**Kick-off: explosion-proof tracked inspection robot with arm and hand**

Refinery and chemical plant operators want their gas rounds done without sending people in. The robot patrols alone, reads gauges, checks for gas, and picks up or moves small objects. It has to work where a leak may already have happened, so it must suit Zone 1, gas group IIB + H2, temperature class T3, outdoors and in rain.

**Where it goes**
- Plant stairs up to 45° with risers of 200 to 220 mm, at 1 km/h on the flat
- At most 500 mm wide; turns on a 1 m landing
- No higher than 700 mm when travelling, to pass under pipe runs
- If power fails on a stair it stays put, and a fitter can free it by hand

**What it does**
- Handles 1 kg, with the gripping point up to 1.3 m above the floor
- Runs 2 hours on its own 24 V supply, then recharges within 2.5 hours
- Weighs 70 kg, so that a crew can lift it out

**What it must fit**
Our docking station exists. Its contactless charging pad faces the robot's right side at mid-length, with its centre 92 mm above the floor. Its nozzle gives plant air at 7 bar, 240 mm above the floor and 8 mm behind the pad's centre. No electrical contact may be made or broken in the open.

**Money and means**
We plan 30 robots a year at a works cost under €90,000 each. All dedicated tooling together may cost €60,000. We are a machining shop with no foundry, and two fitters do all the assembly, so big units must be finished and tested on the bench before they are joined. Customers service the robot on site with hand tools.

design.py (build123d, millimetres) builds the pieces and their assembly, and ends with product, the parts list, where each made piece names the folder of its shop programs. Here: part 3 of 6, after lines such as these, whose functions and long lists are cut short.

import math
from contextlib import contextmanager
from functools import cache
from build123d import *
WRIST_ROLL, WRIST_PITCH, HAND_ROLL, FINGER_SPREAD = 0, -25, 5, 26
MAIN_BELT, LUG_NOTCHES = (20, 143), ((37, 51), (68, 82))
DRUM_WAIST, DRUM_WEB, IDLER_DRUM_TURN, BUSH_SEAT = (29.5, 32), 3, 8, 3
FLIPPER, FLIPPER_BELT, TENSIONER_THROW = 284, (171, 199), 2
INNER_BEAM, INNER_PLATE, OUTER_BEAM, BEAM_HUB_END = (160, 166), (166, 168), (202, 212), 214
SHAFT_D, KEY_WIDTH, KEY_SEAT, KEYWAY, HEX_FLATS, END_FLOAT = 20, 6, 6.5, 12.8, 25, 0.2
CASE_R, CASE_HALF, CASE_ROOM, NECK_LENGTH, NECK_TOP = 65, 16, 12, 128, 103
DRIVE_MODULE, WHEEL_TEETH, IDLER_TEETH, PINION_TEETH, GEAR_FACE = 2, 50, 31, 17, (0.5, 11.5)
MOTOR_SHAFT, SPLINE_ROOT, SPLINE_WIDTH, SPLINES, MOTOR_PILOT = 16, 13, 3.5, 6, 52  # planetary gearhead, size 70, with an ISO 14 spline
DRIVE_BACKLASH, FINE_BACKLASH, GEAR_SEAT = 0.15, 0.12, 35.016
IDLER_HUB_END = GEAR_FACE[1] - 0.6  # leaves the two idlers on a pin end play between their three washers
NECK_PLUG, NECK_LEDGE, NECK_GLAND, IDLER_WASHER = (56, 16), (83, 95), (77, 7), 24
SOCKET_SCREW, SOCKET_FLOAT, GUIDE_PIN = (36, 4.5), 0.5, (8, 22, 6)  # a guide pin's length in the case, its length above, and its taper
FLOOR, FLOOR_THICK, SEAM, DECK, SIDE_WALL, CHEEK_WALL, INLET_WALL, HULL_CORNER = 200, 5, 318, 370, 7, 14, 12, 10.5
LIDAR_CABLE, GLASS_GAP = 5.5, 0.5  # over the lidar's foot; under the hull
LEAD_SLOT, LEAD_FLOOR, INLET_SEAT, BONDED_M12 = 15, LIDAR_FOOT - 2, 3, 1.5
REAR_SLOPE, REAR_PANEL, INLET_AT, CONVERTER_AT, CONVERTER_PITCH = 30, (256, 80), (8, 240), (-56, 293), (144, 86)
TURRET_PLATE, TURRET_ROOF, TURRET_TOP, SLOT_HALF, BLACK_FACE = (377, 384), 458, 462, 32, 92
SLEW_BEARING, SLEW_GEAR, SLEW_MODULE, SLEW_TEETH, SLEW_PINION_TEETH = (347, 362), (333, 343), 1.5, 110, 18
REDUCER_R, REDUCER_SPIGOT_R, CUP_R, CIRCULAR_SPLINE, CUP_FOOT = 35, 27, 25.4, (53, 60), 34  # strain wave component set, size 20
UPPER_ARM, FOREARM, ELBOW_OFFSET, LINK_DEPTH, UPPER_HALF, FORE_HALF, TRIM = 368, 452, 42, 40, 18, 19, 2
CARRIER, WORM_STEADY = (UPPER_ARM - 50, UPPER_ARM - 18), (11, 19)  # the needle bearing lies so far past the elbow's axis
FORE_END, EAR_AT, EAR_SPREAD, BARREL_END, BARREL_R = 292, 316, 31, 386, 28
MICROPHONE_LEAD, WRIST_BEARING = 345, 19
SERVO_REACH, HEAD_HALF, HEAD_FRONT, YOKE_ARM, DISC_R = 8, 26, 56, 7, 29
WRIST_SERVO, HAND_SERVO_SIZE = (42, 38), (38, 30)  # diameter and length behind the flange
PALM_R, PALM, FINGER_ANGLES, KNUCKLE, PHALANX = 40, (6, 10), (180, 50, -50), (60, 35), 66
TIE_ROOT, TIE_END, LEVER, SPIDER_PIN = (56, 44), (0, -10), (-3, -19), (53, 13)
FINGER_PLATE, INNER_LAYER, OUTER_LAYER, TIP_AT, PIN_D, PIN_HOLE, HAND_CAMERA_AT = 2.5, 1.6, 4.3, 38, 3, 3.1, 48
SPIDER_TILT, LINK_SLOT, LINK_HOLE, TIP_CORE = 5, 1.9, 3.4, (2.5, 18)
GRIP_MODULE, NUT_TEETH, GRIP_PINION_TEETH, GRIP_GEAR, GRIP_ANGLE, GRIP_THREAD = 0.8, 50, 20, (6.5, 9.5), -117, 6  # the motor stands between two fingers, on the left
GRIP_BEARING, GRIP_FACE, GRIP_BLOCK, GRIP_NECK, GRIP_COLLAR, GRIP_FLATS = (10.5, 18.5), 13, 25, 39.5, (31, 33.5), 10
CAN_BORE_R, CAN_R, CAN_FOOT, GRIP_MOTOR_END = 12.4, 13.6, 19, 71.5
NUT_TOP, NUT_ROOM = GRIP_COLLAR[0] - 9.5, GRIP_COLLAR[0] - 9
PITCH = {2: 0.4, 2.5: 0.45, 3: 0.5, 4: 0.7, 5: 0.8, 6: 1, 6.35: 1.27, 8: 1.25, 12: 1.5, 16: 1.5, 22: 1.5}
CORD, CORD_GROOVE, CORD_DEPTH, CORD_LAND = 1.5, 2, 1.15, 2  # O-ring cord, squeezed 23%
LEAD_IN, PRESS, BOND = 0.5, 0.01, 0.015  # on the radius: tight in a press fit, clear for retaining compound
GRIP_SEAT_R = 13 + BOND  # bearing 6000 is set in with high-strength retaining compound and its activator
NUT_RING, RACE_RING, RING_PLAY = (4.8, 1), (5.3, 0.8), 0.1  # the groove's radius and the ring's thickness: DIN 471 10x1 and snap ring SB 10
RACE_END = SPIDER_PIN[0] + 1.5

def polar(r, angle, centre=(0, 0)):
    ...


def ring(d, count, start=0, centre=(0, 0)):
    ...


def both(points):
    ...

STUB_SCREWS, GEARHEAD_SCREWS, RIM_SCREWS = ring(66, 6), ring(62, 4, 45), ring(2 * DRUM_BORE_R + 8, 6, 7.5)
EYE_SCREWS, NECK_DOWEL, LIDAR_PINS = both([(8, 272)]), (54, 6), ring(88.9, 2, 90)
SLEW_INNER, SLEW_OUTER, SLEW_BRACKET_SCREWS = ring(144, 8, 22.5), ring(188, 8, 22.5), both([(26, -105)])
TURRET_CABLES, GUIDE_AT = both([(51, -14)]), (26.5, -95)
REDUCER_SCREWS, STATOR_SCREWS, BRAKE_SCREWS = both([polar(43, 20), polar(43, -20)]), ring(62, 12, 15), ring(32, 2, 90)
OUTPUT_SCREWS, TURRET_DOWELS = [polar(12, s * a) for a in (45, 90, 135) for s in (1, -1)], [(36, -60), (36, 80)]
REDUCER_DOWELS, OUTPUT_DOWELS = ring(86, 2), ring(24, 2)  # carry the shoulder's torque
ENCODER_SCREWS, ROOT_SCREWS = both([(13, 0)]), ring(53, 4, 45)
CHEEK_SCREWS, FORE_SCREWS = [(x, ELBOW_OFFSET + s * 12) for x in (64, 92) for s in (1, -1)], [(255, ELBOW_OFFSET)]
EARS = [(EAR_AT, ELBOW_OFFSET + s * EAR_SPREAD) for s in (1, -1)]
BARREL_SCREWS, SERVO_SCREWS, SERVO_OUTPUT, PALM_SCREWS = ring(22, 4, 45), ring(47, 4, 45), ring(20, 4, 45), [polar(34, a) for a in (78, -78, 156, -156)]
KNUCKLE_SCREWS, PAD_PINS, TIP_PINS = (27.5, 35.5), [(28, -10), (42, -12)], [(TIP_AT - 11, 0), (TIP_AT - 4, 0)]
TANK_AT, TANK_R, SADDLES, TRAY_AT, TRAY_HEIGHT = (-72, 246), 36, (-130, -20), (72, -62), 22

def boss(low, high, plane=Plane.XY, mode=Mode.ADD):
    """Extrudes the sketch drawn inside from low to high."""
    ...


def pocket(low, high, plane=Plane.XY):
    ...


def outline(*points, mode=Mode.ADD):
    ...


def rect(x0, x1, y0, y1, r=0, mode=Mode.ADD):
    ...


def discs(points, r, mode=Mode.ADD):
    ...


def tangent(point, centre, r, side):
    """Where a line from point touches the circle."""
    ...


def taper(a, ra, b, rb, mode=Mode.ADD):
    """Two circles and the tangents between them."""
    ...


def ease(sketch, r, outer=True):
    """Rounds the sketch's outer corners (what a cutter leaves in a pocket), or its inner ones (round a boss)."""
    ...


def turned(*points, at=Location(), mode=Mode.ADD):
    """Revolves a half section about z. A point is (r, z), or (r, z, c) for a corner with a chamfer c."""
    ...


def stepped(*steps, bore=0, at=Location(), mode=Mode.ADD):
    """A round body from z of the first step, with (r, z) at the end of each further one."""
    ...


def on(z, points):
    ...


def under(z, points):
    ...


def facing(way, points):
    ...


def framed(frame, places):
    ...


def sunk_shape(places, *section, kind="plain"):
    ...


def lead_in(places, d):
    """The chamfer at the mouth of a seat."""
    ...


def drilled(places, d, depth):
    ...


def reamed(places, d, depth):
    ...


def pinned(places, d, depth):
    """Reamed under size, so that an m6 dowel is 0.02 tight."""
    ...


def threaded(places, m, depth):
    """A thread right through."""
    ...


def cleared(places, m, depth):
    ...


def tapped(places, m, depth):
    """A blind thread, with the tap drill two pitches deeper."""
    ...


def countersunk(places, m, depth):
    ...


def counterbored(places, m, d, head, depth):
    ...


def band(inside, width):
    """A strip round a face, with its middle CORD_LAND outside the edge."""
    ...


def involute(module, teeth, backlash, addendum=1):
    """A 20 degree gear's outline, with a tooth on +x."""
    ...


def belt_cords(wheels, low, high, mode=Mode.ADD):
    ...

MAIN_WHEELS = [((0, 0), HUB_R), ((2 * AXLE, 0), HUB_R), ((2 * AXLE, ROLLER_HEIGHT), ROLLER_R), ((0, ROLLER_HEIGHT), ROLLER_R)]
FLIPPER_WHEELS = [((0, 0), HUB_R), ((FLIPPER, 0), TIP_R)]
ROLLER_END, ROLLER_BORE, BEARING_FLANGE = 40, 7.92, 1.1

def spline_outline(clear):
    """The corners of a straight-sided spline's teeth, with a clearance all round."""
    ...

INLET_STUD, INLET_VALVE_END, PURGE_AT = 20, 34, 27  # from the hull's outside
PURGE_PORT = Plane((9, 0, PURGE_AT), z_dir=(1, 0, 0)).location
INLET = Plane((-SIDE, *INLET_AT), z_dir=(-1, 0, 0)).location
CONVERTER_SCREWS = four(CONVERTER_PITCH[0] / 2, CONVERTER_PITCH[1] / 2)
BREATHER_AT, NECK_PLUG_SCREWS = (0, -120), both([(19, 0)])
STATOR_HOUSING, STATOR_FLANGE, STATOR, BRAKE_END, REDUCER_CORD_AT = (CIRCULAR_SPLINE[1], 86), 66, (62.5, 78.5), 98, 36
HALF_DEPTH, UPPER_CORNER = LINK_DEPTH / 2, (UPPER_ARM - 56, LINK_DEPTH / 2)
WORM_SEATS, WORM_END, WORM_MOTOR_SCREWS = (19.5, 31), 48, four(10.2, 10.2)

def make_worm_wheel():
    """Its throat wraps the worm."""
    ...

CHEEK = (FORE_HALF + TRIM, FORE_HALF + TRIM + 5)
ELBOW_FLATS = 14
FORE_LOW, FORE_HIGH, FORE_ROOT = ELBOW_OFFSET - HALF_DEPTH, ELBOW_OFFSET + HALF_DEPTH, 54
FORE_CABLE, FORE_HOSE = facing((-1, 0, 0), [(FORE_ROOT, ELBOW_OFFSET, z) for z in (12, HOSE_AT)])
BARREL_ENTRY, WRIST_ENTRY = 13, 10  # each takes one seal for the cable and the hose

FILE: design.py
def make_right_cheek():
    with BuildPart() as cheek:
        with boss(*CHEEK):
            heel, crook = (FORE_ROOT - 4, FORE_HIGH), (FORE_ROOT + 10, FORE_LOW)
            outline(tangent(heel, (0, 0), 23, 1), heel, (100, FORE_HIGH), (100, FORE_LOW), crook, tangent(crook, (0, 0), 23, -1), (0, 0))
            Circle(23)
            with Locations((78, ELBOW_OFFSET)):
                SlotOverall(14, 5, rotation=90, mode=Mode.SUBTRACT)
        with pocket(CHEEK[0], CHEEK[0] + 3.3):
            RectangleRounded(SHAFT_D + 0.06, ELBOW_FLATS, 2.6)
        cleared(on(CHEEK[1], CHEEK_SCREWS), 4, 5)
    return cheek.part


def make_left_cheek():
    with BuildPart() as cheek:
        add(mirror(make_right_cheek(), Plane.XY, mode=Mode.PRIVATE))
    return cheek.part


def make_forearm():
    """Holds no electrics, only the coils of cable and hose that pay out as the elbow folds."""
    with BuildPart() as link:
        with boss(-FORE_HALF, FORE_HALF) as shape:
            rect(FORE_ROOT, FORE_END, FORE_LOW, FORE_HIGH)
            for x, y in EARS:
                s = math.copysign(1, y - ELBOW_OFFSET)
                root = (FORE_END - 34, ELBOW_OFFSET + s * HALF_DEPTH)
                outline(root, tangent(root, (x, y), 10, -s), (x, y), (x, y - s * 10), (FORE_END, y - s * 10), (FORE_END, root[1]))
                discs([(x, y)], 10)
            ease(shape, 3.2, outer=False)
        with pocket(3 - FORE_HALF, FORE_HALF):
            rect(100, FORE_END - 9, FORE_LOW + 3, FORE_HIGH - 3, 5.5)
            rect(FORE_ROOT + 4, 110, ELBOW_OFFSET - 6, ELBOW_OFFSET + 6, 5.5)
            discs(FORE_SCREWS, 4.5, Mode.SUBTRACT)
        tapped(on(FORE_HALF, CHEEK_SCREWS + EARS) + under(-FORE_HALF, CHEEK_SCREWS), 4, 11)
        tapped(on(FORE_HALF, FORE_SCREWS) + under(-FORE_HALF, FORE_SCREWS), 3, 8)
        drilled(under(-FORE_HALF, EARS), 9, 3)
        drilled([FORE_CABLE], 9, 8)
        drilled([FORE_HOSE], 6, 8)
        threaded(facing((1, 0, 0), [(FORE_END, ELBOW_OFFSET + y, z) for y, z in BARREL_SCREWS]), 3, 10)
        drilled(facing((1, 0, 0), [(FORE_END, ELBOW_OFFSET, 0)]), BARREL_ENTRY, 10)
    return link.part


def make_forearm_trim():
    with BuildPart() as trim:
        with boss(0, TRIM):
            rect(FORE_ROOT, FORE_END - 2, FORE_LOW, FORE_HIGH, 2)
            for s in (1, -1):  # drain slots
                with Locations((FORE_END - 20, ELBOW_OFFSET + s * 11)):
                    SlotOverall(15, 3, rotation=s * 30, mode=Mode.SUBTRACT)
        cleared(on(TRIM, CHEEK_SCREWS), 4, TRIM)
        cleared(on(TRIM, FORE_SCREWS), 3, TRIM)
    return trim.part


# ---- Wrist
MICROPHONE_HOLE = Plane((-BARREL_R, 0, MICROPHONE_LEAD), z_dir=(-1, 0, 0)).location


def make_barrel():
    """The ringed housing of the roll joint, drawn along the forearm from the elbow."""
    rings = [p for z in range(338, 380, 11) for p in ((BARREL_R, z), (BARREL_R - 2.5, z), (BARREL_R - 2.5, z + 3), (BARREL_R, z + 3))]
    with BuildPart() as barrel:
        turned((BARREL_ENTRY / 2, FORE_END), (17.5, FORE_END, 0.5), (17.5, 327), (BARREL_R, 327, 2), *rings, (BARREL_R, BARREL_END, 0.5), (WRIST_SERVO[0] / 2, BARREL_END, 0.4), (WRIST_SERVO[0] / 2, 332), (15.5, 332), (15.5, FORE_END + 4), (BARREL_ENTRY / 2, FORE_END + 4))
        cleared(on(FORE_END + 4, BARREL_SCREWS), 3, 4)
        tapped(on(BARREL_END, SERVO_SCREWS), 2.5, 7)
        drilled([MICROPHONE_HOLE], 4, 10)
    return barrel.part


def make_wrist_cover():
    """Six-sided shell beside the barrel, with the microphone inside."""
    y = ELBOW_OFFSET
    with BuildPart() as cover:
        with boss(EAR_AT + 6, BARREL_END - 4, Plane.YZ):
            outline((y - 25, 20), (y + 25, 20), (y + 25, 28), (y + 9, 42), (y - 9, 42), (y - 25, 28))
        with boss(FORE_HALF, FORE_HALF + 5):
            taper(EARS[0], 9, EARS[1], 9)
        stepped(EAR_AT + 9, (BARREL_R + 1, BARREL_END), at=Plane((0, y, 0), z_dir=(1, 0, 0)).location, mode=Mode.SUBTRACT)
        with pocket(EAR_AT + 12, BARREL_END - 7, Plane.YZ):
            outline((y - 15, 20), (y + 15, 20), (y + 15, 33), (y + 8, 39.5), (y - 8, 39.5), (y - 15, 33))
        with pocket(30, 42):  # sound slots
            for x, s in ((332, -1), (338, -1), (366, 1)):
                rect(x, x + 2.5, *sorted((y + s * 10, y + s * 19)))
        drilled(facing((1, 0, 0), [(BARREL_END - 4, y, 34)]), 3, 4)
        cleared(on(FORE_HALF + 5, EARS), 4, 5)
    return cover.part


YOKE_BACK, YOKE_GAP = BARREL_END + SERVO_REACH - FOREARM, HEAD_HALF + SERVO_REACH


def make_yoke():
    """Drawn about the wrist's centre."""
    out = YOKE_GAP + YOKE_ARM
    with BuildPart() as yoke:
        with boss(-out, out):
            outline((YOKE_BACK, -24), (0, -24), (0, 24), (YOKE_BACK, 24))
            Circle(24)
        with pocket(-30, 30, Plane.XZ):
            rect(YOKE_BACK + 7, 40, -YOKE_GAP, YOKE_GAP, 8.5)
            for s in (1, -1):
                outline((YOKE_BACK - 1, s * (out - 11)), (YOKE_BACK + 11, s * (out + 1)), (YOKE_BACK - 1, s * (out + 1)))
        base = facing((1, 0, 0), [(YOKE_BACK + 7, y, z) for y, z in SERVO_OUTPUT])
        cleared(base, 3, 7)
        drilled(facing((1, 0, 0), [(YOKE_BACK + 7, 0, 0)]), WRIST_ENTRY, 7)
        counterbored(under(-out, SERVO_OUTPUT), 3, 6, 3.5, YOKE_ARM)
        threaded(under(-out, [(0, 0)]), 4, YOKE_ARM)
        reamed(on(out, [(0, 0)]), 12, YOKE_ARM)
    return yoke.part


def make_wrist_disc():
    with BuildPart() as disc:
        turned((0, 0), (DISC_R, 0, 0.4), (DISC_R, 3.5, 0.8), (8, 3.5), (8, 3), (0, 3))
        countersunk(on(3, [(0, 0)]), 4, 3)
    return disc.part


def make_wrist_pin():
    """Pressed through the yoke's right arm into the head's bearing."""
    out = YOKE_GAP + YOKE_ARM
    with BuildPart() as pin:
        turned((0, WRIST_BEARING), (5, WRIST_BEARING, 0.4), (5, WRIST_BEARING + 5), (6.015, WRIST_BEARING + 5, 0.3), (6.015, out), (0, out))
        threaded(on(out, [(0, 0)]), 4, out - WRIST_BEARING)
    return pin.part


LEAK_SENSOR_AT, HEAD_ROOM = (42, -15), 18
HEAD_CABLE, SENSOR_LEAD = Plane((-HEAD_HALF, 0, 14), (0, 1, 0), (-1, 0, 0)).location, (24.5, -16)
HEAD_RIBS = (-15, -5, 5, 15)


def make_wrist_head():
    """Holds the pitch and the hand's roll actuator, square to each other."""
    with BuildPart() as head:
        with boss(-HEAD_HALF, HEAD_HALF):
            Circle(HEAD_HALF)
            rect(0, HEAD_FRONT, -HEAD_HALF, HEAD_HALF)
        side, front = under(-HEAD_HALF, [(0, 0)]), facing((1, 0, 0), [(HEAD_FRONT, 0, 0)])
        drilled(side, WRIST_SERVO[0], HEAD_HALF + WRIST_BEARING)
        sunk_shape(under(WRIST_BEARING, [(0, 0)]), (9.5 - PRESS / 2, 0), (9.5 - PRESS / 2, -5), (8, -5), (8, WRIST_BEARING - HEAD_HALF))
        seat, end = HAND_SERVO_SIZE[0] / 2, -HAND_SERVO_SIZE[1] - 1
        sunk_shape(front, (seat, 0), (seat, end), (seat - 0.5, end), (seat - 0.5, HEAD_ROOM - HEAD_FRONT))
        with pocket(HEAD_HALF - 1, HEAD_HALF, Plane.XZ):  # shallow grooves leave ribs on its underside
            with Locations(*[(26, z) for z in HEAD_RIBS]):
                SlotOverall(42, 5.5)
        for places, d in ((side, WRIST_SERVO[0]), (front, HAND_SERVO_SIZE[0]), (under(WRIST_BEARING, [(0, 0)]), 19)):
            lead_in(places, d)
        tapped(under(-HEAD_HALF, SERVO_SCREWS) + facing((1, 0, 0), [(HEAD_FRONT, y, z) for y, z in SERVO_SCREWS]), 2.5, 7)
        tapped(under(-HEAD_HALF, [LEAK_SENSOR_AT]), 5, 6)
        drilled(under(-HEAD_HALF, [LEAK_SENSOR_AT]), 3, 17)  # opens the sensor's port to the pressurized room
        drilled(under(-HEAD_HALF, [SENSOR_LEAD]), 4, HEAD_HALF)
        drilled([HEAD_CABLE], WRIST_ENTRY, 6)
    return head.part


# ---- Hand, drawn along its axis with x toward the camera
PALM_POSTS, POST_LENGTH, PILLAR_LENGTH = [polar(33, -GRIP_ANGLE), polar(27.5, 23), polar(27.5, -23)], 18, 45
CAMERA_SCREWS, PALM_CABLE, PLATE_HEIGHT = [(HAND_CAMERA_AT, s * 9) for s in (1, -1)], (27, 0), PALM[1] + POST_LENGTH + 3 + PILLAR_LENGTH
GRIP_AT = polar(GRIP_MODULE * (NUT_TEETH + GRIP_PINION_TEETH) / 2, GRIP_ANGLE)
GRIP_LEAD, GRIP_SCREWS = polar(12.5, GRIP_ANGLE + 90, GRIP_AT), [polar(25.5, a) for a in (75, -75, 159, -159)]  # the motor's leads and the air go up at the first
GRIP_MOTOR_SCREWS, MOTOR_PLACE = ring(17, 2, 135), Pos(*GRIP_AT) * Rot(0, 0, GRIP_ANGLE)
CAN_VENT, TUBE_REAR_R = Plane((15.5, 0, 67), z_dir=(1, 0, 0)).location, 15.5
TUBE_ENTRY = Plane((-TUBE_REAR_R, 0, 14), z_dir=(-1, 0, 0)).location


def make_hand_flange():
    with BuildPart() as flange:
        turned((4.5, 0), (PALM_R, 0, 1), (PALM_R, PALM[0], 0.5), (22, PALM[0]), (22, 2.5), (4.5, 2.5))
        with pocket(2.5, PALM[0]):  # for the leads of motor and camera
            for end in (GRIP_LEAD, PALM_CABLE):
                taper((0, 0), 2.1, end, 2.1)
        countersunk(on(2.5, SERVO_OUTPUT), 3, 2.5)
        threaded(on(PALM[0], PALM_SCREWS), 3, 6)
    return flange.part


def make_palm():
    low, high = PALM
    with BuildPart() as palm:
        with boss(low, high) as shape:
            Circle(PALM_R)
            discs([(HAND_CAMERA_AT, 0)], 17)
            ease(shape, 5.5, outer=False)
            for centre, teeth in (((0, 0), NUT_TEETH), (GRIP_AT, GRIP_PINION_TEETH)):  # room for the grip's gears
                discs([centre], GRIP_MODULE * (teeth / 2 + 1) + 0.5, Mode.SUBTRACT)
        countersunk(under(low, [polar(r, a) for a in FINGER_ANGLES for r in KNUCKLE_SCREWS] + CAMERA_SCREWS + GRIP_SCREWS), 3, 4)
        cleared(on(high, PALM_SCREWS), 3, 4)
        drilled(on(high, [PALM_CABLE, GRIP_LEAD]), 4, 4)
        threaded(on(high, PALM_POSTS), 3, 4)
    return palm.part


def make_grip_housing():
    """Closes the gears' room, takes the nut's thrust, and keeps the rod from turning."""
    low = PALM[1]
    with BuildPart() as housing:
        for high, base_r in ((low + 2.5, 23.7), (CAN_FOOT, 15.3)):
            with boss(low, high) as shape:
                Circle(base_r)
                taper((0, 0), 15.3, GRIP_AT, 15.1)
                for p in GRIP_SCREWS:
                    taper((0, 0), 5, p, 3.8)
                for p in GRIP_SCREWS[1::2]:
                    taper(GRIP_AT, 15.1, p, 3.8)
                    outline((0, 0), GRIP_AT, p)
                discs([GRIP_LEAD], 4.2)
                ease(shape, 2.6, outer=False)
        with boss(CAN_FOOT, GRIP_BLOCK):
            taper((0, 0), 15.3, GRIP_AT, 15.1)
        stepped(GRIP_BLOCK, (9, GRIP_NECK))
        deep = low - GRIP_BEARING[1]
        sunk_shape(under(low, [(0, 0)]), (GRIP_SEAT_R, 0), (GRIP_SEAT_R, deep), (11, deep), (11, low - NUT_ROOM))
        lead_in(under(low, [(0, 0)]), 26)
        with pocket(low, GRIP_COLLAR[1] + 1.2):
            RectangleRounded(14, GRIP_FLATS + 0.1, 2.6)
        drilled(on(GRIP_NECK, [(0, 0)]), 12, 3)
        drilled(under(GRIP_COLLAR[1] + 1.2, [(0, 0)]), 6.1, 3)
        stepped(GRIP_FACE, (CAN_BORE_R, CAN_FOOT), (CAN_R + 0.03, GRIP_BLOCK), at=Pos(*GRIP_AT), mode=Mode.SUBTRACT)
        drilled(under(low, [GRIP_AT]), 8, GRIP_FACE - low)
        drilled(under(low, [GRIP_LEAD]), 4, 7)
        countersunk(framed(MOTOR_PLACE, under(low, GRIP_MOTOR_SCREWS)), 3, GRIP_FACE - low)
        tapped(under(low, GRIP_SCREWS), 3, 6)
    return housing.part


def make_grip_can():
    """Keeps the grip motor under pressure; the arm's air leaves by the vent in its side. With the screw in its top taken out, a 2 mm key turns the motor and frees the grip."""
    with BuildPart() as can:
        turned((CAN_BORE_R, CAN_FOOT), (CAN_R, CAN_FOOT, 0.3), (CAN_R, 61), (15.5, 61, 0.5), (15.5, PLATE_HEIGHT, 1), (0, PLATE_HEIGHT), (0, GRIP_MOTOR_END + 1), (CAN_BORE_R, GRIP_MOTOR_END + 1))
        threaded(on(PLATE_HEIGHT, [(0, 0)]), 3, PLATE_HEIGHT - GRIP_MOTOR_END - 1)
        threaded([CAN_VENT], 5, 3.5)
    return can.part


ROD_FOOT = 14.5

def make_grip_nut():
    """A gear with an M6 thread in its hub; at 3.4 degrees of lead it locks itself. Its shoulder bears the closing force, and a circlip the opening force."""
    groove, land = NUT_RING[0], GRIP_BEARING[1] + NUT_RING[1] + RING_PLAY
    with BuildPart() as nut:
        with boss(*GRIP_GEAR):
            add(involute(GRIP_MODULE, NUT_TEETH, FINE_BACKLASH))
        turned((0, GRIP_GEAR[1]), (6.3, GRIP_GEAR[1]), (6.3, GRIP_BEARING[0]), (5.005, GRIP_BEARING[0]), (5.005, GRIP_BEARING[1]), (groove, GRIP_BEARING[1]), (groove, land),
               (5.005, land), (5.005, NUT_TOP, 0.5), (0, NUT_TOP))
        threaded(on(NUT_TOP, [(0, 0)]), GRIP_THREAD, NUT_TOP - GRIP_GEAR[0])
    return nut.part


def make_grip_pinion():
    with BuildPart() as pinion:
        with boss(*GRIP_GEAR):
            add(involute(GRIP_MODULE, GRIP_PINION_TEETH, FINE_BACKLASH))
        stepped(GRIP_GEAR[1], (3.6, GRIP_FACE - 2))
        pinned(on(GRIP_FACE - 2, [(0, 0)]), 4, GRIP_FACE - 2 - GRIP_GEAR[0])
    return pinion.part


def make_grip_rod():
    """The nut draws it in; the flats of its collar slide in the housing."""
    (low, high), r, top = GRIP_COLLAR, GRIP_THREAD / 2, SPIDER_PIN[0] - 2.5
    with BuildPart() as rod:
        turned((0, ROD_FOOT), (r, ROD_FOOT, 0.6), (r, low - 2), (2.3, low - 2), (2.3, low), (6.5, low), (6.5, high), (r - 0.01, high), (r - 0.01, top, 0.3), (0, top))
        with pocket(low, high):
            Rectangle(20, 20)
            Rectangle(20, GRIP_FLATS, mode=Mode.SUBTRACT)
        tapped(on(top, [(0, 0)]), 3, 8)
    return rod.part


def make_palm_ring():
    """Steadies the knuckles and the grip's housing."""
    with BuildPart() as plate:
        with boss(0, 3):
            Circle(PALM_R - 1)
            Circle(9.3, mode=Mode.SUBTRACT)
            discs([(HAND_CAMERA_AT, 0)], 17.5, Mode.SUBTRACT)
            taper(GRIP_AT, CAN_R + 0.4, polar(60, GRIP_ANGLE), 24, Mode.SUBTRACT)
            for a in FINGER_ANGLES:
                with Locations(Rot(0, 0, a)):
                    rect(23, 50, -4.4, 4.4, mode=Mode.SUBTRACT)
            for p in PALM_SCREWS:
                taper(p, 5, (1.4 * p[0], 1.4 * p[1]), 5, Mode.SUBTRACT)
        cleared(on(3, PALM_POSTS), 3, 3)
    return plate.part


def make_palm_plate():
    """What the fingers press their work against."""
    with BuildPart() as plate:
        with boss(0, 3):
            Circle(15)
            for p in PALM_POSTS + [GRIP_AT]:
                taper((0, 0), 9, p, 4)
            Circle(6, mode=Mode.SUBTRACT)
        cleared(on(3, PALM_POSTS + [GRIP_AT]), 3, 3)
    return plate.part


def make_camera_tube():
    with BuildPart() as tube:
        turned((0, 0), (TUBE_REAR_R, 0, 1), (TUBE_REAR_R, 39), (17, 39, 0.5), (17, 72, 1.5), (14, 72), (14, 8), (0, 8))
        tapped(under(0, [(0, y) for _, y in CAMERA_SCREWS]), 3, 5.5)
        drilled([TUBE_ENTRY], 5, 3)
    return tube.part


def make_spider():
    """Rocks on a ball, and so shares the pull evenly between the fingers, whichever meets the work first."""
    x, r = SPIDER_PIN
    with BuildPart() as spider:
        with boss(x - 3.5, x + 3.5) as shape:
            Circle(8)
            for a in FINGER_ANGLES:
                with Locations(Rot(0, 0, a)):
                    rect(0, r + 3.5, -4.1, 4.1)
            ease(shape, 1.6, outer=False)
            for a in FINGER_ANGLES:
                with Locations(Rot(0, 0, a)):
                    rect(r - 5.5, r + 10, -LINK_SLOT, LINK_SLOT, 1.55, Mode.SUBTRACT)
        sunk_shape(on(x + 3.5, [(0, 0)]), (5 - PRESS / 2, 0), (5 - PRESS / 2, -5), (4.25, -5), (4.25, -7))
        lead_in(on(x + 3.5, [(0, 0)]), 10)
        stepped(RACE_END, (RACE_RING[0], RACE_END + RACE_RING[1] + RING_PLAY), mode=Mode.SUBTRACT)  # a snap ring keeps the race in when the rod pushes
        pinned([Rot(0, 0, a) * facing((0, 1, 0), [(r, 4.1, x)])[0] for a in FINGER_ANGLES], PIN_D, 8.2)
    return spider.part


def make_spider_cap():
    """Presses a rubber ring on the spider, which sets it square again."""
    x = SPIDER_PIN[0]
    with BuildPart() as cap:
        turned((1.7, x + 2.5), (2.4, x + 2.5), (2.4, x + 6.5), (7.5, x + 6.5), (7.5, x + 8.5, 0.3), (1.7, x + 8.5))
    return cap.part


def make_knuckle():
    half = INNER_LAYER + FINGER_PLATE
    with BuildPart() as knuckle:
        with boss(-half, half):
            outline((PALM[1], 24), (34, 24), (KNUCKLE[0], KNUCKLE[1] - 4.5), KNUCKLE, TIE_ROOT, (TIE_ROOT[0] - 1, TIE_ROOT[1] + 3.8), (PALM[1], 39))
            taper(KNUCKLE, 4.5, TIE_ROOT, 4)
        with pocket(-30, 30, Plane((0, 36, 0), (1, 0, 0), (0, 1, 0))):
            rect(50, 80, -INNER_LAYER, INNER_LAYER)
        with pocket(-half, half):
            rect(25, 44, 29.5, 36.5, 3.2)
        pinned(on(half, [TIE_ROOT]), PIN_D, 2 * half)
        drilled(on(half, [KNUCKLE]), PIN_HOLE, 2 * half)
        tapped(facing((-1, 0, 0), [(PALM[1], y, 0) for y in KNUCKLE_SCREWS]), 3, 7)
    return knuckle.part


def make_first_phalanx():
    with BuildPart() as plate:
        with boss(0, FINGER_PLATE):
            taper((0, 0), 6, (PHALANX, 0), 4.5)
            taper((0, 0), 6, LEVER, 4)
            outline((14, 0), (PAD_PINS[0][0] - 2.5, PAD_PINS[0][1] - 3), PAD_PINS[0], PAD_PINS[1], (PAD_PINS[1][0] + 3.5, PAD_PINS[1][1] - 1.5), (54, 0))
            taper(PAD_PINS[0], 4, PAD_PINS[1], 4)
            discs([(16, 0), (34, -2), (54, 0)], 1.75, Mode.SUBTRACT)
        pinned(on(FINGER_PLATE, [(0, 0), (PHALANX, 0), LEVER] + PAD_PINS), PIN_D, FINGER_PLATE)
    return plate.part


def make_second_phalanx():
    with BuildPart() as plate:
        with boss(0, FINGER_PLATE):
            taper((0, 0), 5.5, (TIP_AT - 5.5, 0), 5)
            taper((0, 0), 5.5, TIE_END, 4)
            discs([(14, 0)], 1.75, Mode.SUBTRACT)
        pinned(on(FINGER_PLATE, [TIE_END] + TIP_PINS), PIN_D, FINGER_PLATE)
        drilled(on(FINGER_PLATE, [(0, 0)]), PIN_HOLE, FINGER_PLATE)
    return plate.part


FIRST = Pos(*KNUCKLE) * Rot(0, 0, FINGER_SPREAD)
SECOND = FIRST * Pos(PHALANX, 0)
TIE_PIN, LEVER_PIN = (tuple((frame * Pos(*p)).position)[:2] for frame, p in ((SECOND, TIE_END), (FIRST, LEVER)))


def finger_bar(length, first_hole=PIN_HOLE):
    with BuildPart() as bar:
        with boss(-1.5, 1.5):
            taper((0, 0), 3.6, (length, 0), 3.6)
        drilled(on(1.5, [(0, 0)]), first_hole, 3)
        drilled(on(1.5, [(length, 0)]), PIN_HOLE, 3)
    return bar.part


def make_finger_tie():
    """Crosses the first phalanx, so that the second curls as the finger closes."""
    return finger_bar(math.dist(TIE_ROOT, TIE_PIN))


def make_finger_link():
    """Its eye on the spider is wide enough to rock."""
    return finger_bar(math.dist(SPIDER_PIN, LEVER_PIN), LINK_HOLE)


def make_finger_pad():
    with BuildPart() as pad:
        with boss(-OUTER_LAYER, OUTER_LAYER):
            taper(PAD_PINS[0], 3.6, PAD_PINS[1], 3.6)
            outline(*PAD_PINS, (42, -18), (28, -17))
        with boss(-8, 8):
            outline((20, -15), (48, -17), (46, -21), (24, -21))
        fillet(pad.edges().group_by(Axis.Y)[0], 2)
        drilled(on(8, PAD_PINS), PIN_D + 0.3, 16)
    return pad.part


def make_finger_tip():
    """Drawn along z from its shoulder."""
    with BuildPart() as tip:
        turned((0, -15), (5, -15), (5, 0), (7.5, 0), (7.5, 2), (TIP_CORE[0], 2), (*TIP_CORE, 0.5), (0, TIP_CORE[1]))
        with pocket(-15, 0):
            Rectangle(20, 20)
            Rectangle(20, 2 * INNER_LAYER, mode=Mode.SUBTRACT)
        pinned(facing((0, 1, 0), [(0, INNER_LAYER, x - TIP_AT) for x, _ in TIP_PINS]), PIN_D, 2 * INNER_LAYER)
    return tip.part


def make_tip_cap():
    """A rubber thimble with a flat gripping face."""
    with BuildPart() as cap:
        with BuildSketch(Plane.XZ):
            with BuildLine():
                Polyline((0, 27), (0, TIP_CORE[1]), TIP_CORE, (TIP_CORE[0], 2), (7.5, 2))
                flank = TangentArc((7.5, 2), (5, 22.5), tangent=(0, 1))
                TangentArc(flank @ 1, (0, 27), tangent=flank % 1)
            make_face()
        revolve(axis=Axis.Z)
        with pocket(2, 27):
            rect(-9, -4.5, -9, 9)
    return cap.part


# ---- Bought parts, drawn simply to their sizes
def thread(places, d, depth, male=False):
    return [{"male": male, "d": d, "pitch": PITCH[d], "from": list(p.position), "to": list((p * Pos(0, 0, -depth)).position)} for p in places]


def make_round(*steps, bore=0):
    with BuildPart() as part:
        stepped(*steps, bore=bore)
    return part.part


def make_screw(kind, d, length):
    key = {2.5: 2, 3: 2.5, 4: 3, 5: 4, 6: 5, 8: 6}[d] if kind == "ISO4762" else {3: 2, 4: 2.5, 5: 3, 6: 4, 8: 5}[d]
    r = {2.5: 2.25, 3: 2.75, 4: 3.5, 5: 4.25, 8: 6.5}.get(d)
    head = {"ISO4762": [(d / 2, 0), (r, 0), (r, d, 0.1 * d), (0, d)], "ISO10642": [(d / 2, -0.62 * d), (1.12 * d, 0), (0, 0)],
            "ISO7380": [(d / 2, 0), (0.95 * d, 0), (0.95 * d, 0.1 * d), (0.75 * d, 0.38 * d), (0.4 * d, 0.55 * d), (0, 0.55 * d)]}[kind]
    with BuildPart() as screw:
        turned((0, -length), (d / 2, -length, 0.1 * d), *head)
        with pocket(head[-1][1] - 0.4 * d, head[-1][1]):
            RegularPolygon(key / 2, 6, major_radius=False)
    return screw.part


def make_dowel(d, length):
    r = d / 2 + 0.005  # m6
    with BuildPart() as pin:
        turned((0, 0), (r, 0, 0.1 * d), (r, length, 0.1 * d), (0, length))
    return pin.part


def make_key(length):
    with BuildPart() as key:
        with boss(KEY_SEAT, KEY_SEAT + KEY_WIDTH, Plane.YZ):
            SlotOverall(length, KEY_WIDTH, rotation=90)
    return key.part


def make_nut(d, flats, height):
    with BuildPart() as nut:
        with boss(0, height):
            RegularPolygon(flats / 2, 6, major_radius=False)
            Circle(d / 2, mode=Mode.SUBTRACT)
    return nut.part


def make_retaining_ring(inside, outside, thick, lugs=0):
    """An open ring. lugs: how far the eyes for the pliers stand out from its bore."""
    with BuildPart() as clip:
        with boss(0, thick):
            Circle(outside)
            if lugs:
                rect(0, inside + lugs, -3.5, 3.5, 1)
                discs([(inside + lugs / 2, s * 2.1) for s in (1, -1)], 0.75, Mode.SUBTRACT)
            Circle(inside, mode=Mode.SUBTRACT)
            rect(0, 2 * outside, *((-0.7, 0.7) if lugs else (-1.5, 1.5)), mode=Mode.SUBTRACT)
    return clip.part


def make_lip_seal(d, outside, width):
    with BuildPart() as seal:
        turned((outside / 2, 0), (outside / 2, width), (d / 2 + 1.5, width), (d / 2, 1.2), (d / 2, 0.5), (d / 2 + 1, 0))
    return seal.part


def make_cord(inside):
    """An O-ring laid along its groove."""
    with BuildPart() as cord:
        with boss(-CORD_DEPTH, CORD - CORD_DEPTH):  # a rectangular section of the round cord's area
            band(inside, math.pi * CORD / 4)
    return cord.part


def make_sponge(inside, width, height, _, depth):
    with BuildPart() as sponge:
        with boss(-depth, height - depth):
            band(inside, width)
    return sponge.part


def make_cords(wheels, low, high):
    with BuildPart() as cords:
        belt_cords(wheels, low, high)
    return cords.part


def make_round_cord(r):
    with BuildPart() as cord:
        with Locations((0, 0, CORD / 2 - CORD_DEPTH)):
            Torus(r, CORD / 2)
    return cord.part


def make_slab(length, width, height, r=3):
    with BuildPart() as slab:
        with boss(0, height):
            RectangleRounded(length, width, r)
    return slab.part


def make_module(length, width, height, holes, m, sockets=2, fins=0):
    """A cased unit on a foot with two holes, with keyed sockets on top."""
    with BuildPart() as unit:
        with boss(0, 2):
            RectangleRounded(max(length, math.dist(*holes) + 2.6 * m), width, 3)
        with boss(0, height):
            RectangleRounded(min(length, math.dist(*holes) - 2.6 * m), width, 2)
        with boss(height, height + 5):
            with Locations((0, width / 2 - 7)), GridLocations(14, 0, sockets, 1):
                Rectangle(11, 8)
            if fins:
                with Locations((0, -9)), GridLocations(7, 0, fins, 1):
                    Rectangle(2, width - 24)
        with pocket(height + 1, height + 5):
            with Locations((0, width / 2 - 7)), GridLocations(14, 0, sockets, 1):
                Trapezoid(9, 5.5, 80)
        cleared(on(2, both([(math.dist(*holes) / 2, 0)])), m, 2)
    return unit.part


def make_converter():
    with BuildPart() as unit:
        with boss(0, 14):
            RectangleRounded(CONVERTER_PITCH[0] + 14, CONVERTER_PITCH[1] + 14, 3)
        with boss(14, 19):
            with GridLocations(100, 0, 2, 1):
                Rectangle(11, 8)
        with pocket(15, 19):
            with GridLocations(100, 0, 2, 1):
                Trapezoid(9, 5.5, 80)
        drilled(under(0, CONVERTER_SCREWS), 4, 9)
    return unit.part


def make_axle_motor(gearhead):
    """Planetary gearhead, flat brushless motor, spring brake and encoder, from the mounting face."""
    with BuildPart() as case:
        stepped(-3, (MOTOR_PILOT / 2 - 0.02, 0), (35, gearhead), (28, gearhead + 4), (30, gearhead + 38), (22.5, gearhead + 54), (18, gearhead + 62))
        with boss(gearhead + 6, gearhead + 18):
            rect(-40, 0, -9, 9)
        drilled(under(-3, [(0, 0)]), MOTOR_SHAFT + 0.2, 20)
        drilled(under(0, GEARHEAD_SCREWS), 5, 8)
        with pocket(gearhead + 58, gearhead + 62):  # the brake's release screw, under the motor cap
            RegularPolygon(2, 6, major_radius=False)
    return case.part


def make_motor_shaft(d, low, key, reach, key_end):
    with BuildPart() as shaft:
        turned((0, low), (d / 2 - BOND, low, 0.4), (d / 2 - BOND, 12), (0, 12))
        with boss(low + 0.5, key_end):
            rect(0, reach, BOND - key / 2, key / 2 - BOND)
    return shaft.part


def make_spline_shaft():
    with BuildPart() as shaft:
        stepped(GEAR_FACE[1] - CASE_HALF, (MOTOR_SHAFT / 2, 12))
        with boss(GEAR_FACE[0] - CASE_HALF, GEAR_FACE[1] - CASE_HALF):
            Circle(SPLINE_ROOT / 2 - BOND)
            outline(*spline_outline(0))
    return shaft.part


def make_slew_motor():
    with BuildPart() as case:
        stepped(-2, (7.98, 0), (16, 43), (15.5, 46), (16, 90), (14, 104), (12, 112))
        with boss(92, 102):
            rect(-5, 5, -20, 0)
        drilled(under(-2, [(0, 0)]), 8.2, 15)
        drilled(under(0, ring(26, 4, 45)), 3, 7)
    return case.part


def make_slew_ring(inner):
    with BuildPart() as race:
        stepped(SLEW_BEARING[0], (79.9 if inner else 100, SLEW_BEARING[1]), bore=66 if inner else 80)
        cleared(on(SLEW_BEARING[1], SLEW_INNER if inner else SLEW_OUTER), 5 if inner else 4, 15)
    return race.part


def make_reducer_case():
    low, high = CIRCULAR_SPLINE
    with BuildPart() as case:
        stepped(low - 2, (REDUCER_SPIGOT_R - 0.01, low), (REDUCER_R - 0.05, high), (REDUCER_SPIGOT_R - 0.01, high + 2), bore=CUP_R + 0.1)
        cleared(on(high, STATOR_SCREWS), 3, high - low)
    return case.part


def make_reducer_output():
    """The flexspline's cup, with its tapped clamp ring."""
    with BuildPart() as cup:
        turned((8, CUP_FOOT), (16, CUP_FOOT), (16, CUP_FOOT + 2), (CUP_R, CUP_FOOT + 2), (CUP_R, CIRCULAR_SPLINE[1]), (CUP_R - 0.7, CIRCULAR_SPLINE[1]), (CUP_R - 0.7, CUP_FOOT + 2.7), (16, CUP_FOOT + 2.7), (16, CUP_FOOT + 8), (8, CUP_FOOT + 8))
        drilled(under(CUP_FOOT, OUTPUT_SCREWS), 4, 8)
        drilled(under(CUP_FOOT, OUTPUT_DOWELS), 5.03, 8)
    return cup.part


def make_brake():
    with BuildPart() as brake:
        stepped(STATOR_HOUSING[1], (19.5, STATOR_HOUSING[1] + 2), (13, BRAKE_END - 2), bore=10.2)
        stepped(BRAKE_END - 2, (13, BRAKE_END), bore=4.5)
        with boss(STATOR_HOUSING[1], BRAKE_END + 5):
            discs(ENCODER_SCREWS, 2.6)
        with pocket(STATOR_HOUSING[1], BRAKE_END):
            discs([(19, 0)], 2.6)
        cleared(on(STATOR_HOUSING[1] + 2, BRAKE_SCREWS), 2.5, 2)
        drilled(on(BRAKE_END + 5, ENCODER_SCREWS), 2.5, 7)
    return brake.part


def make_elbow_motor():
    with BuildPart() as case:
        with boss(0, 3):
            RectangleRounded(26, 26, 2)
        stepped(3, (11, 32), (10.5, 34), (11, 74), (8, 96))
        drilled(under(0, [(0, 0)]), 6.2, 10)
        cleared(on(3, WORM_MOTOR_SCREWS), 2.5, 3)
    return case.part


def make_tang_shaft():
    with BuildPart() as shaft:
        stepped(-1.5, (3, 9))
        with boss(-5.5, -1.5):
            Rectangle(5, 3 + 2 * PRESS)
    return shaft.part


def make_servo_case(d, length):
    with BuildPart() as case:
        turned((5.6, -length), (d / 2 - 0.5, -length, 0.5), (d / 2 - 0.5, -7), (d / 2 - 0.02, -6), (d / 2 - 0.02, 0), (HEAD_HALF, 0), (HEAD_HALF, 4, 0.2), (14.1, 4), (14.1, -3.2), (5.6, -3.2))
        cleared(on(4, SERVO_SCREWS), 2.5, 4)
    return case.part


def make_servo_output(length):
    with BuildPart() as output:
        stepped(-length, (5.5, -3), (14, SERVO_REACH), bore=4.5)
        drilled(on(SERVO_REACH, SERVO_OUTPUT), 3, 8)
    return output.part


def make_grip_motor():
    with BuildPart() as case:
        stepped(GRIP_FACE - 1.5, (3.98, GRIP_FACE), (11, 37), (10.5, 39), (11, GRIP_MOTOR_END))
        drilled(under(GRIP_FACE - 1.5, [(0, 0)]), 4.2, 10)
        drilled(under(GRIP_FACE, GRIP_MOTOR_SCREWS), 3, 5)
        with pocket(GRIP_MOTOR_END - 3, GRIP_MOTOR_END):
            RegularPolygon(1, 6, major_radius=False)
    return case.part


def make_slip_ring(rotor):
    """From the back of a servo into its bore. Air passes under the flange, round the capsule and between the rotor's ribs."""
    with BuildPart() as part:
        if rotor:
            stepped(24, (1.5, 25))
            with boss(25, 28):
                Circle(2.5)
                with PolarLocations(2.5, 3):
                    Rectangle(5, 1.5)
                Circle(4.5 + 2 * PRESS, mode=Mode.INTERSECT)
        else:
            stepped(-2.5, (8, -1), (3.95, 24))
            with boss(-1, 0):
                Circle(8)
                Circle(6, mode=Mode.SUBTRACT)
                Rectangle(20, 6, mode=Mode.SUBTRACT)
    return part.part


def make_air_elbow():
    with BuildPart() as fitting:
        stepped(-3.5, (2.5, 0), (4, 10))
        stepped(0, (3.8, 12), at=Plane((0, 0, 6), z_dir=(1, 0, 0)).location)
        drilled(under(-3.5, [(0, 0)]), 2.5, 10)
        sunk_shape(facing((1, 0, 0), [(12, 0, 6)]), (2, 0), (2, -8), (1.25, -8), (1.25, -13))
    return fitting.part


def twin_holes(cords):
    """Where a cable and a hose lie side by side in one seal."""
    return -(cords[1] + 0.8) / 2, (cords[0] + 0.8) / 2


def make_twin_seal(d, length, cords):
    """Drawn free, 8% over its hole."""
    with BuildPart() as seal:
        stepped(-length, (1.08 * d / 2, 0), (d / 2 + 1.2, 1.2))
        for x, cord in zip(twin_holes(cords), cords):
            drilled(on(1.2, [(x, 0)]), cord, length + 1.2)
    return seal.part


def make_ball_ring(inner):
    with BuildPart() as race:
        if inner:
            Sphere(3.5)
            stepped(-2.5, (4, 2.5), bore=1.5, mode=Mode.INTERSECT)
        else:
            Cylinder(5, 3)
            Sphere(3.52, mode=Mode.SUBTRACT)
    return race.part


def make_neck_socket():
    """Drawn in the gear case's frame. Its ears float on two bushes, and its mouth has a lead-in."""
    (length, width), (x, z), top = NECK_PLUG, SOCKET_SCREW, NECK_TOP - 1
    with BuildPart() as socket:
        with boss(-width / 2, width / 2):
            rect(-length / 2, length / 2, NECK_TOP - 26, top)
            rect(-x - 4.5, x + 4.5, NECK_LEDGE[1], NECK_LEDGE[1] + 3)
        with pocket(2 - width / 2, width / 2 - 2):
            rect(2 - length / 2, length / 2 - 2, NECK_TOP - 9, NECK_TOP)
        chamfer(socket.faces().sort_by(Axis.Y)[-1].inner_wires()[0].edges(), 1)
        drilled(facing((0, 1, 0), [(s * x, NECK_LEDGE[1] + 3, s * z) for s in (1, -1)]), 4.5 + 2 * SOCKET_FLOAT, 3)
    return socket.part


def make_neck_plug():
    length, width = NECK_PLUG
    with BuildPart() as plug:
        with boss(-FLOOR_THICK - 1, 14):
            Rectangle(width, length)
        with boss(-FLOOR_THICK - 8.5, -FLOOR_THICK - 1):
            Rectangle(width - 4.4, length - 4.4)
        chamfer(plug.edges().group_by(Axis.Z)[0], 1)
        with boss(0, 3):
            RectangleRounded(46, 20, 3)
        cleared(on(3, NECK_PLUG_SCREWS), 3, 3)
    return plug.part


def make_guide_pin():
    low, high, nose = GUIDE_PIN
    with BuildPart() as pin:
        turned((0, -low), (2.505, -low, 0.4), (2.505, high - nose), (1, high), (0, high))
    return pin.part


def make_hex_screw(d, flats, head, length):
    with BuildPart() as screw:
        turned((0, -length), (d / 2, -length, 0.1 * d), (d / 2, 0), (0, 0))
        with boss(0, head):
            RegularPolygon(flats / 2, 6, major_radius=False)
    return screw.part


def make_gland(d, flats, bore, length=6):
    with BuildPart() as gland:
        turned((bore / 2, -length), (d / 2, -length), (d / 2, 3), (flats / 2, 3), (flats / 2, 12, 2), (bore / 2, 12))
        with boss(0, 3):
            RegularPolygon(flats / 2 + 0.2, 6, major_radius=False)
            Circle(bore / 2, mode=Mode.SUBTRACT)
    return gland.part


def make_inlet_valve():
    with BuildPart() as valve:
        with boss(INLET_WALL, INLET_VALVE_END):
            RegularPolygon(9, 6, major_radius=False, rotation=30)
        drilled(under(INLET_WALL, [(0, 0)]), 12, 10)
        drilled([PURGE_PORT], 5, 6)
    return valve.part


def make_antenna():
    with BuildPart() as antenna:
        turned((0, -10), (6, -10), (6, 0), (9.5, 0), (9, 110, 2), (0, 110))
    return antenna.part


def make_dome():
    with BuildPart() as dome:
        with Locations((0, 0, -3)):
            Sphere(19)
            Sphere(16.5, mode=Mode.SUBTRACT)
        with pocket(-25, 0):
            Circle(25)
    return dome.part


def make_button_cap(r, low, high):
    with BuildPart() as cap:
        turned((0, low - 8), (5, low - 8), (5, low), (r, low, 1), (r, high, r / 5), (0, high))
    return cap.part


def make_lidar():
    with BuildPart() as lidar:
        stepped(0, (51.5, 19), (50.5, 57), (51.5, 72))
        drilled(under(0, [(0, 0)]), 6.35, 9)
        drilled(under(0, LIDAR_PINS), 4.06, 5.5)
        drilled(facing((0, 1, 0), [(0, 51.5, LIDAR_CABLE)]), 7, 4)  # cable outlet
    return lidar.part


def make_tank():
    with BuildPart() as tank:
        turned((0, 0), (TANK_R, 0, 12), (TANK_R, 176, 18), (8, 176), (8, 192), (0, 192))
    return tank.part


def make_spacer(length, stud):
    with BuildPart() as spacer:
        with boss(0, length):
            RegularPolygon(2.75, 6, major_radius=False)
        stepped(-stud, (1.5, 0))
        drilled(on(length, [(0, 0)]), 3, 6)
    return spacer.part


# ---- The pieces: name, then material and finish
AL, AL7, STEEL, CASE_STEEL, INOX, POM = "aluminium 6061-T6", "aluminium 7075-T6", "alloy steel 42CrMo4", "case-hardening steel 16MnCr5", "stainless steel 303", "acetal (POM)"
SILVER, CREAM, DARK, BLACK, PLASTIC, ANODISED = "#cfcdc6 paint", "#d8d6c2 paint", "#4a4d54 paint", "#1f2024 paint", "#2e2e33 plastic", "black anodised aluminium"
# All acetal, PA12 and rubber on the outside is carbon-filled and under 1 GOhm (IEC 60079-0), and is earthed by its screws and shafts through the belts
MADE = {
    "Gear case": (AL, CREAM), "Chassis frame": (AL, SILVER), "Side plate": (AL, SILVER), "Motor cap": (AL, "aluminium"), "Belt slide": (POM, PLASTIC), "Link plate": (AL, CREAM),
    "Tension arm": (AL7, "aluminium"), "Tension roller": (POM, PLASTIC), "Hub flange": (AL, ANODISED), "Tip flange": (AL, ANODISED), "Lead block": ("PA12", PLASTIC),
    "Skid": ("aluminium 5052-H32", SILVER), "Side box": (AL, CREAM), "Charger box": (AL, CREAM), "Box grip": (AL, "aluminium"), "Box lid": (AL, CREAM), "Window frame": (AL, CREAM), "Camera housing": (AL, CREAM),
    "Stub axle": (AL7, "aluminium"), "Drum": (AL, "aluminium"), "Drum flange": (AL, CREAM), "Guide disc": (POM, PLASTIC), "Track gear": (CASE_STEEL, "steel"), "Flipper gear": (CASE_STEEL, "steel"),
    "Idler gear": (CASE_STEEL, "steel"), "Drive pinion": (CASE_STEEL, "steel"), "Drive sleeve": ("steel C45", "zinc steel"), "Swing shaft": ("hardened shaft steel", "chrome"),
    "Main belt": ("rubber", "#38383b rubber"), "Flipper belt": ("rubber", "#38383b rubber"),
    "Hub wheel": (POM, PLASTIC), "Tip wheel": (POM, PLASTIC), "Tip axle": (INOX, "stainless steel"), "Flipper post": (AL, "aluminium"), "Belt guide": ("PA12", PLASTIC),
    "Inner beam": (AL, "aluminium"), "Inner plate": (POM, "#18181b plastic"), "Outer beam": (AL7, "aluminium"), "Flipper cover": ("PA12", "#35343a plastic"), "Hub cap": (INOX, "stainless steel"),
    "Lower hull": (AL, SILVER), "Upper hull": (AL, SILVER), "Hatch": (AL, CREAM), "Hull floor": (AL, SILVER), "Cradle": (AL, SILVER), "Lidar baffle": (AL, BLACK), "Lidar cap": (AL, SILVER), "Eye plate": (AL, SILVER), "Air inlet": (AL, "aluminium"),
    "Battery case": (AL, "aluminium"), "Battery lid": (AL, "aluminium"), "Tank saddle": ("PA12", PLASTIC), "Tray": ("aluminium 5052-H32", "aluminium"),
    "Interlock board": ("FR4", "green plastic"), "Encoder board": ("FR4", "green plastic"),
    "Deck ring": (AL, SILVER), "Slew hub": (AL, "aluminium"), "Slew gear": (AL7, "aluminium"), "Slew pinion": (STEEL, "steel"), "Slew bracket": (AL, "aluminium"), "Turret plate": (AL, SILVER),
    "Finned housing": (AL, SILVER), "Black housing": (AL, BLACK), "Shield": (AL, CREAM), "Arm guide": (STEEL, "zinc steel"), "Stator housing": (AL, "aluminium"), "Rotor shaft": (INOX, "stainless steel"),
    "Reducer housing": (AL, "aluminium"), "Shoulder hub": (AL7, "aluminium"),
    "Encoder mount": (AL, "aluminium"), "Upper link": (AL, CREAM), "Upper lid": (AL, CREAM), "Right trim": (AL, DARK), "Left trim": (AL, DARK), "Shoulder cheek": (AL, CREAM), "Cable block": (AL, "#2e2e33 paint"),
    "Worm": (CASE_STEEL, "steel"), "Worm carrier": (AL, "aluminium"), "Elbow shaft": (INOX, "stainless steel"), "Right cheek": (AL7, DARK), "Left cheek": (AL7, DARK),
    "Forearm": (AL, SILVER), "Forearm trim": (AL, DARK), "Barrel": (AL, "aluminium"), "Wrist cover": ("PA12", "#55585e plastic"), "Yoke": (AL, CREAM), "Wrist disc": (AL, "aluminium"),
    "Wrist pin": (INOX, "stainless steel"), "Wrist head": (AL, CREAM), "Hand flange": (AL, BLACK), "Palm": (AL, BLACK), "Palm ring": (AL, BLACK), "Palm plate": (AL, BLACK), "Camera tube": (AL, BLACK), "Spider": (AL7, "aluminium"), "Knuckle": (AL7, BLACK),
    "First phalanx": (AL7, BLACK), "Second phalanx": (AL7, BLACK), "Finger tie": (AL7, "aluminium"), "Finger link": (AL7, "aluminium"),
    "Finger pad": ("PA12", "#c9cbc0 plastic"), "Finger tip": (AL, "aluminium"), "Tip cap": ("rubber", "#c9cbc0 rubber"), "Spider cap": (INOX, "stainless steel"),
    "Grip housing": (AL, "aluminium"), "Grip can": (AL, BLACK), "Grip nut": ("phosphor bronze", "bronze"), "Grip pinion": (INOX, "stainless steel"), "Grip rod": (INOX, "stainless steel"),
}
THREADS = {"Lower hull": thread([INLET * Pos(0, 0, -INLET_SEAT)], 12, INLET_WALL - INLET_SEAT), "Air inlet": thread(on(-4, [(0, 0)]), 12, INLET_STUD - 4, True),
           "Turret plate": thread(on(TURRET_PLATE[1], [GUIDE_AT]), 6, 7), "Arm guide": thread(on(-1.5, [(0, 0)]), 6, 5.3, True),
           "Grip nut": thread(on(NUT_TOP, [(0, 0)]), GRIP_THREAD, NUT_TOP - GRIP_GEAR[0]), "Grip rod": thread(under(ROD_FOOT, [(0, 0)]), GRIP_THREAD, GRIP_COLLAR[0] - 2 - ROD_FOOT, True)}
TRACK_MOTOR = "brushless gear motor 24 V 200 W, planetary size 70 25:1 64 N m, taper rollers for 4 kN on the shaft, spring brake with a hand release, encoder"
SWING_MOTOR = "brushless gear motor 24 V 100 W, planetary size 70 256:1 64 N m, taper rollers for 4 kN on the shaft, spring brake that slips at 68 N m and has a hand release, multi-turn absolute encoder"
SLEW_MOTOR = "brushless gear motor 24 V 30 W, planetary 159:1, spring brake, multi-turn absolute encoder"
ELBOW_MOTOR = "brushless gear motor 24 V 40 W, planetary size 22 84:1 2.4 N m, spring brake, multi-turn absolute encoder, CAN driver"
LARGE_SERVO = "hollow-shaft servo actuator 24 V 25 W, sealed in front and vented at the back, strain wave size 11 100:1, brake, absolute encoder, CAN driver"
SMALL_SERVO = "hollow-shaft servo actuator 24 V 15 W, sealed in front and vented at the back, strain wave size 8 100:1, brake, absolute encoder, CAN driver"
GRIP_MOTOR = "brushless gear motor 24 V 20 W, planetary size 22 16:1 0.5 N m, encoder, CAN driver, rear hexagon for turning by hand"
SLIP_RING = "miniature capsule slip ring 7.9, 18 ways 1.5 A"
REDUCER, SLEW_RING = "strain wave reducer, component set size 20, 160:1", "wire-race slewing ring bearing 132x200x15, aluminium rings"
FRAMELESS, BRAKE = "frameless brushless motor 44 x 16, 24 V 60 W, 0.38 N m", "spring-applied brake 24 V 5 W, 0.5 N m"
BALL_JOINT = "spherical plain bearing 3x10x5"
STOP, START = "emergency stop button 22 mm Ex, 2 NC, 24 V 2 A, with sealing ring", "start button 16 mm Ex, 1 NO, 24 V 1 A, with sealing ring"


def o_ring(r):
    return f"O-ring {math.floor(2 * r - CORD)}x{CORD} NBR", lambda: make_round_cord(r), "black rubber", round(0.014 * r, 1)


def sponge_ring(inside, sizes):
    length = inside.outer_wire().length + math.tau * CORD_LAND
    return f"closed-cell EPDM foam seal {sizes[0]}x{sizes[1]}, self-adhesive, {length:.0f} long", lambda: make_sponge(inside, *sizes), "black foam", round(length * sizes[0] * sizes[1] / 3000, 1)


def laid_ring(inside):
    bore = inside.outer_wire().length / math.pi + 2 * CORD_LAND - CORD
    return f"O-ring {math.floor(bore)}x{CORD} NBR", lambda: make_cord(inside), "black rubber", round(0.007 * bore, 1)


BOUGHT = {  # name: what it is, shape, finish, grams, threads
    "Track motor": (TRACK_MOTOR, lambda: make_axle_motor(65), BLACK, 1730, thread(under(0, GEARHEAD_SCREWS), 5, 8)), "Track motor shaft": (TRACK_MOTOR, make_spline_shaft, "steel", 36),
    "Swing motor": (SWING_MOTOR, lambda: make_axle_motor(78), BLACK, 1930, thread(under(0, GEARHEAD_SCREWS), 5, 8)), "Swing motor shaft": (SWING_MOTOR, make_spline_shaft, "steel", 36),
    "Slew motor": (SLEW_MOTOR, make_slew_motor, BLACK, 430, thread(under(0, ring(26, 4, 45)), 3, 7)),
    "Slew motor shaft": (SLEW_MOTOR, lambda: make_motor_shaft(8, -17, 2, 4.8, -7), "steel", 12),
    "Slew inner ring": (SLEW_RING, lambda: make_slew_ring(True), "aluminium", 330), "Slew outer ring": (SLEW_RING, lambda: make_slew_ring(False), "aluminium", 520),
    "Circular spline": (REDUCER, make_reducer_case, "steel", 105), "Flexspline": (REDUCER, make_reducer_output, "steel", 70, thread(under(CUP_FOOT, OUTPUT_SCREWS), 4, 8)),
    "Wave generator": (REDUCER, lambda: make_round(CIRCULAR_SPLINE[0] - 1, (CUP_R - 0.8, CIRCULAR_SPLINE[1] - 1), (8, CIRCULAR_SPLINE[1] + 1), bore=4), "steel", 105),
    "Shoulder stator": (FRAMELESS, lambda: make_round(STATOR[0], (22, STATOR[1]), bore=12.5), "copper", 105), "Shoulder rotor": (FRAMELESS, lambda: make_round(STATOR[0], (12, STATOR[1]), bore=5), "steel", 40),
    "Shoulder brake": (BRAKE, make_brake, BLACK, 45, thread(on(BRAKE_END + 5, ENCODER_SCREWS), 2.5, 7)), "Brake disc": (BRAKE, lambda: make_round(STATOR_HOUSING[1] + 1, (10, BRAKE_END - 3), bore=4 + BOND), "steel", 15),
    "Elbow motor": (ELBOW_MOTOR, make_elbow_motor, BLACK, 195), "Elbow motor shaft": (ELBOW_MOTOR, make_tang_shaft, "steel", 4),
    "Worm wheel": ("throated worm wheel, bronze CuSn12Ni, module 1.5, 30 teeth, 30 centres, 24 N m", make_worm_wheel, "bronze", 150),
    "Wrist servo": (LARGE_SERVO, lambda: make_servo_case(*WRIST_SERVO), "aluminium", 275), "Wrist servo output": (LARGE_SERVO, lambda: make_servo_output(WRIST_SERVO[1]), "steel", 55, thread(on(SERVO_REACH, SERVO_OUTPUT), 3, 8)),
    "Hand servo": (SMALL_SERVO, lambda: make_servo_case(*HAND_SERVO_SIZE), "aluminium", 155), "Hand servo output": (SMALL_SERVO, lambda: make_servo_output(HAND_SERVO_SIZE[1]), "steel", 45, thread(on(SERVO_REACH, SERVO_OUTPUT), 3, 8)),
    "Grip motor": (GRIP_MOTOR, make_grip_motor, "steel", 115, thread(under(GRIP_FACE, GRIP_MOTOR_SCREWS), 3, 5)),
    "Grip motor shaft": (GRIP_MOTOR, lambda: make_round(GRIP_GEAR[0], (2.005, GRIP_FACE + 8)), "steel", 2),
    "Slip ring": (SLIP_RING, lambda: make_slip_ring(False), PLASTIC, 4), "Slip ring rotor": (SLIP_RING, lambda: make_slip_ring(True), PLASTIC, 1),
    "Spider race": (BALL_JOINT, lambda: make_ball_ring(False), "steel", 1), "Spider ball": (BALL_JOINT, lambda: make_ball_ring(True), "steel", 1),
    "Nut circlip": ("retaining ring DIN 471 10x1", lambda: make_retaining_ring(NUT_RING[0], NUT_RING[0] + 1.8, NUT_RING[1], 3.3), "blackened steel", 0.3),
    "Race circlip": ("stainless retaining ring for bores, snap ring SB 10x0.8", lambda: make_retaining_ring(RACE_RING[0] - 1, *RACE_RING), "stainless steel", 0.2),
    "Spider ring": ("rubber ring 10x14x3.6 NBR", lambda: make_round(0, (7, 3.6), bore=5), "black rubber", 0.3),
    "Main cords": ("endless aramid cord sleeve 1500 x 119, 12 kN, with a stiff cross ply", lambda: make_cords(MAIN_WHEELS, *MAIN_BELT), "#b9a23c plastic", 330),
    "Flipper cords": ("endless aramid cord sleeve 1120 x 24, 2.4 kN", lambda: make_cords(FLIPPER_WHEELS, *FLIPPER_BELT), "#b9a23c plastic", 50),
    "Needle bearing": ("full-complement needle bearing HN1210", lambda: make_round(IDLER_HUB_END - 10, (8 + PRESS, IDLER_HUB_END), bore=6.02), "steel", 5),
    "Worm bearing": ("needle bearing HK0608", lambda: make_round(-WORM_STEADY[1], (5 + PRESS, -WORM_STEADY[0]), bore=3.02), "steel", 2),
    "Thrust washer": ("polymer thrust washer 20x44x1", lambda: make_round(-0.48, (22, 0.48), bore=10.05), "#c8b45a plastic", 1),
    "Idler washer": ("polymer thrust washer 12x24x1", lambda: make_round(-0.48, (IDLER_WASHER / 2, 0.48), bore=6.05), "#c8b45a plastic", 0.5),
    "Drive bush": ("flanged steel bush 4.2x6x9, flange 8x1", lambda: make_round(-BUSH_SEAT, (2.99, 6), (4, 7), bore=2.1), "stainless steel", 1.3),
    "Float bush": ("flanged steel bush 3.2x4.5x3.2, flange 7x0.8", lambda: make_round(0, (2.25, 3.2), (3.5, 4), bore=1.6), "stainless steel", 0.4),

    "Tip spacer": ("spacer ring 15x17.6x3", lambda: make_round(INNER_PLATE[1], (8.8, FLIPPER_BELT[0]), bore=7.55), "stainless steel", 1.5),
    "Guide pin": ("hardened stainless locating pin 5x30 m6, with a tapered nose", make_guide_pin, "stainless steel", 4),
    "Roller axle": ("ground stainless shaft 8 k5, 80 long", lambda: make_round(-ROLLER_END, (3.6, 0.5 - ROLLER_END), (4.002, ROLLER_END - 0.5), (3.6, ROLLER_END)), "stainless steel", 31),
    "Jack screw": ("ISO4017 M6x16", lambda: make_hex_screw(6, 10, 4, 16), "stainless steel", 0), "Jack nut": ("ISO4035 M6", lambda: make_nut(6, 10, 3.2), "stainless steel", 0),
    "Flipper bush": ("polymer plain bush 50x55x6", lambda: make_round(INNER_BEAM[0], (27.55, INNER_BEAM[1]), bore=25.04), "#c8b45a plastic", 4),
    "Encoder magnet": ("MAGNET 6x2.5", lambda: make_round(0, (3, 2.5)), "steel", 0),
    "Clinch nut": ("CLINCH M3", lambda: make_round(-0.9, (2.1, 0), (3.15, 1.5), bore=1.5), "stainless steel", 0),
    "Worm nut": ("ISO4035 M8", lambda: make_nut(8, 13, 4), "stainless steel", 0), "Worm washer": ("spacer ring 8x11x1.5", lambda: make_round(0, (5.4, 1.5), bore=4.05), "steel", 0.5),
    "Worm spacer": ("spacer ring 8x11x4.5, ground with the outer one", lambda: make_round(0, (5.4, 4.5), bore=4.05), "steel", 1.5),
    "Rotor spacer": ("spacer ring 8x11x1.5", lambda: make_round(0, (5.4, 1.5), bore=4.05), "steel", 0.5),
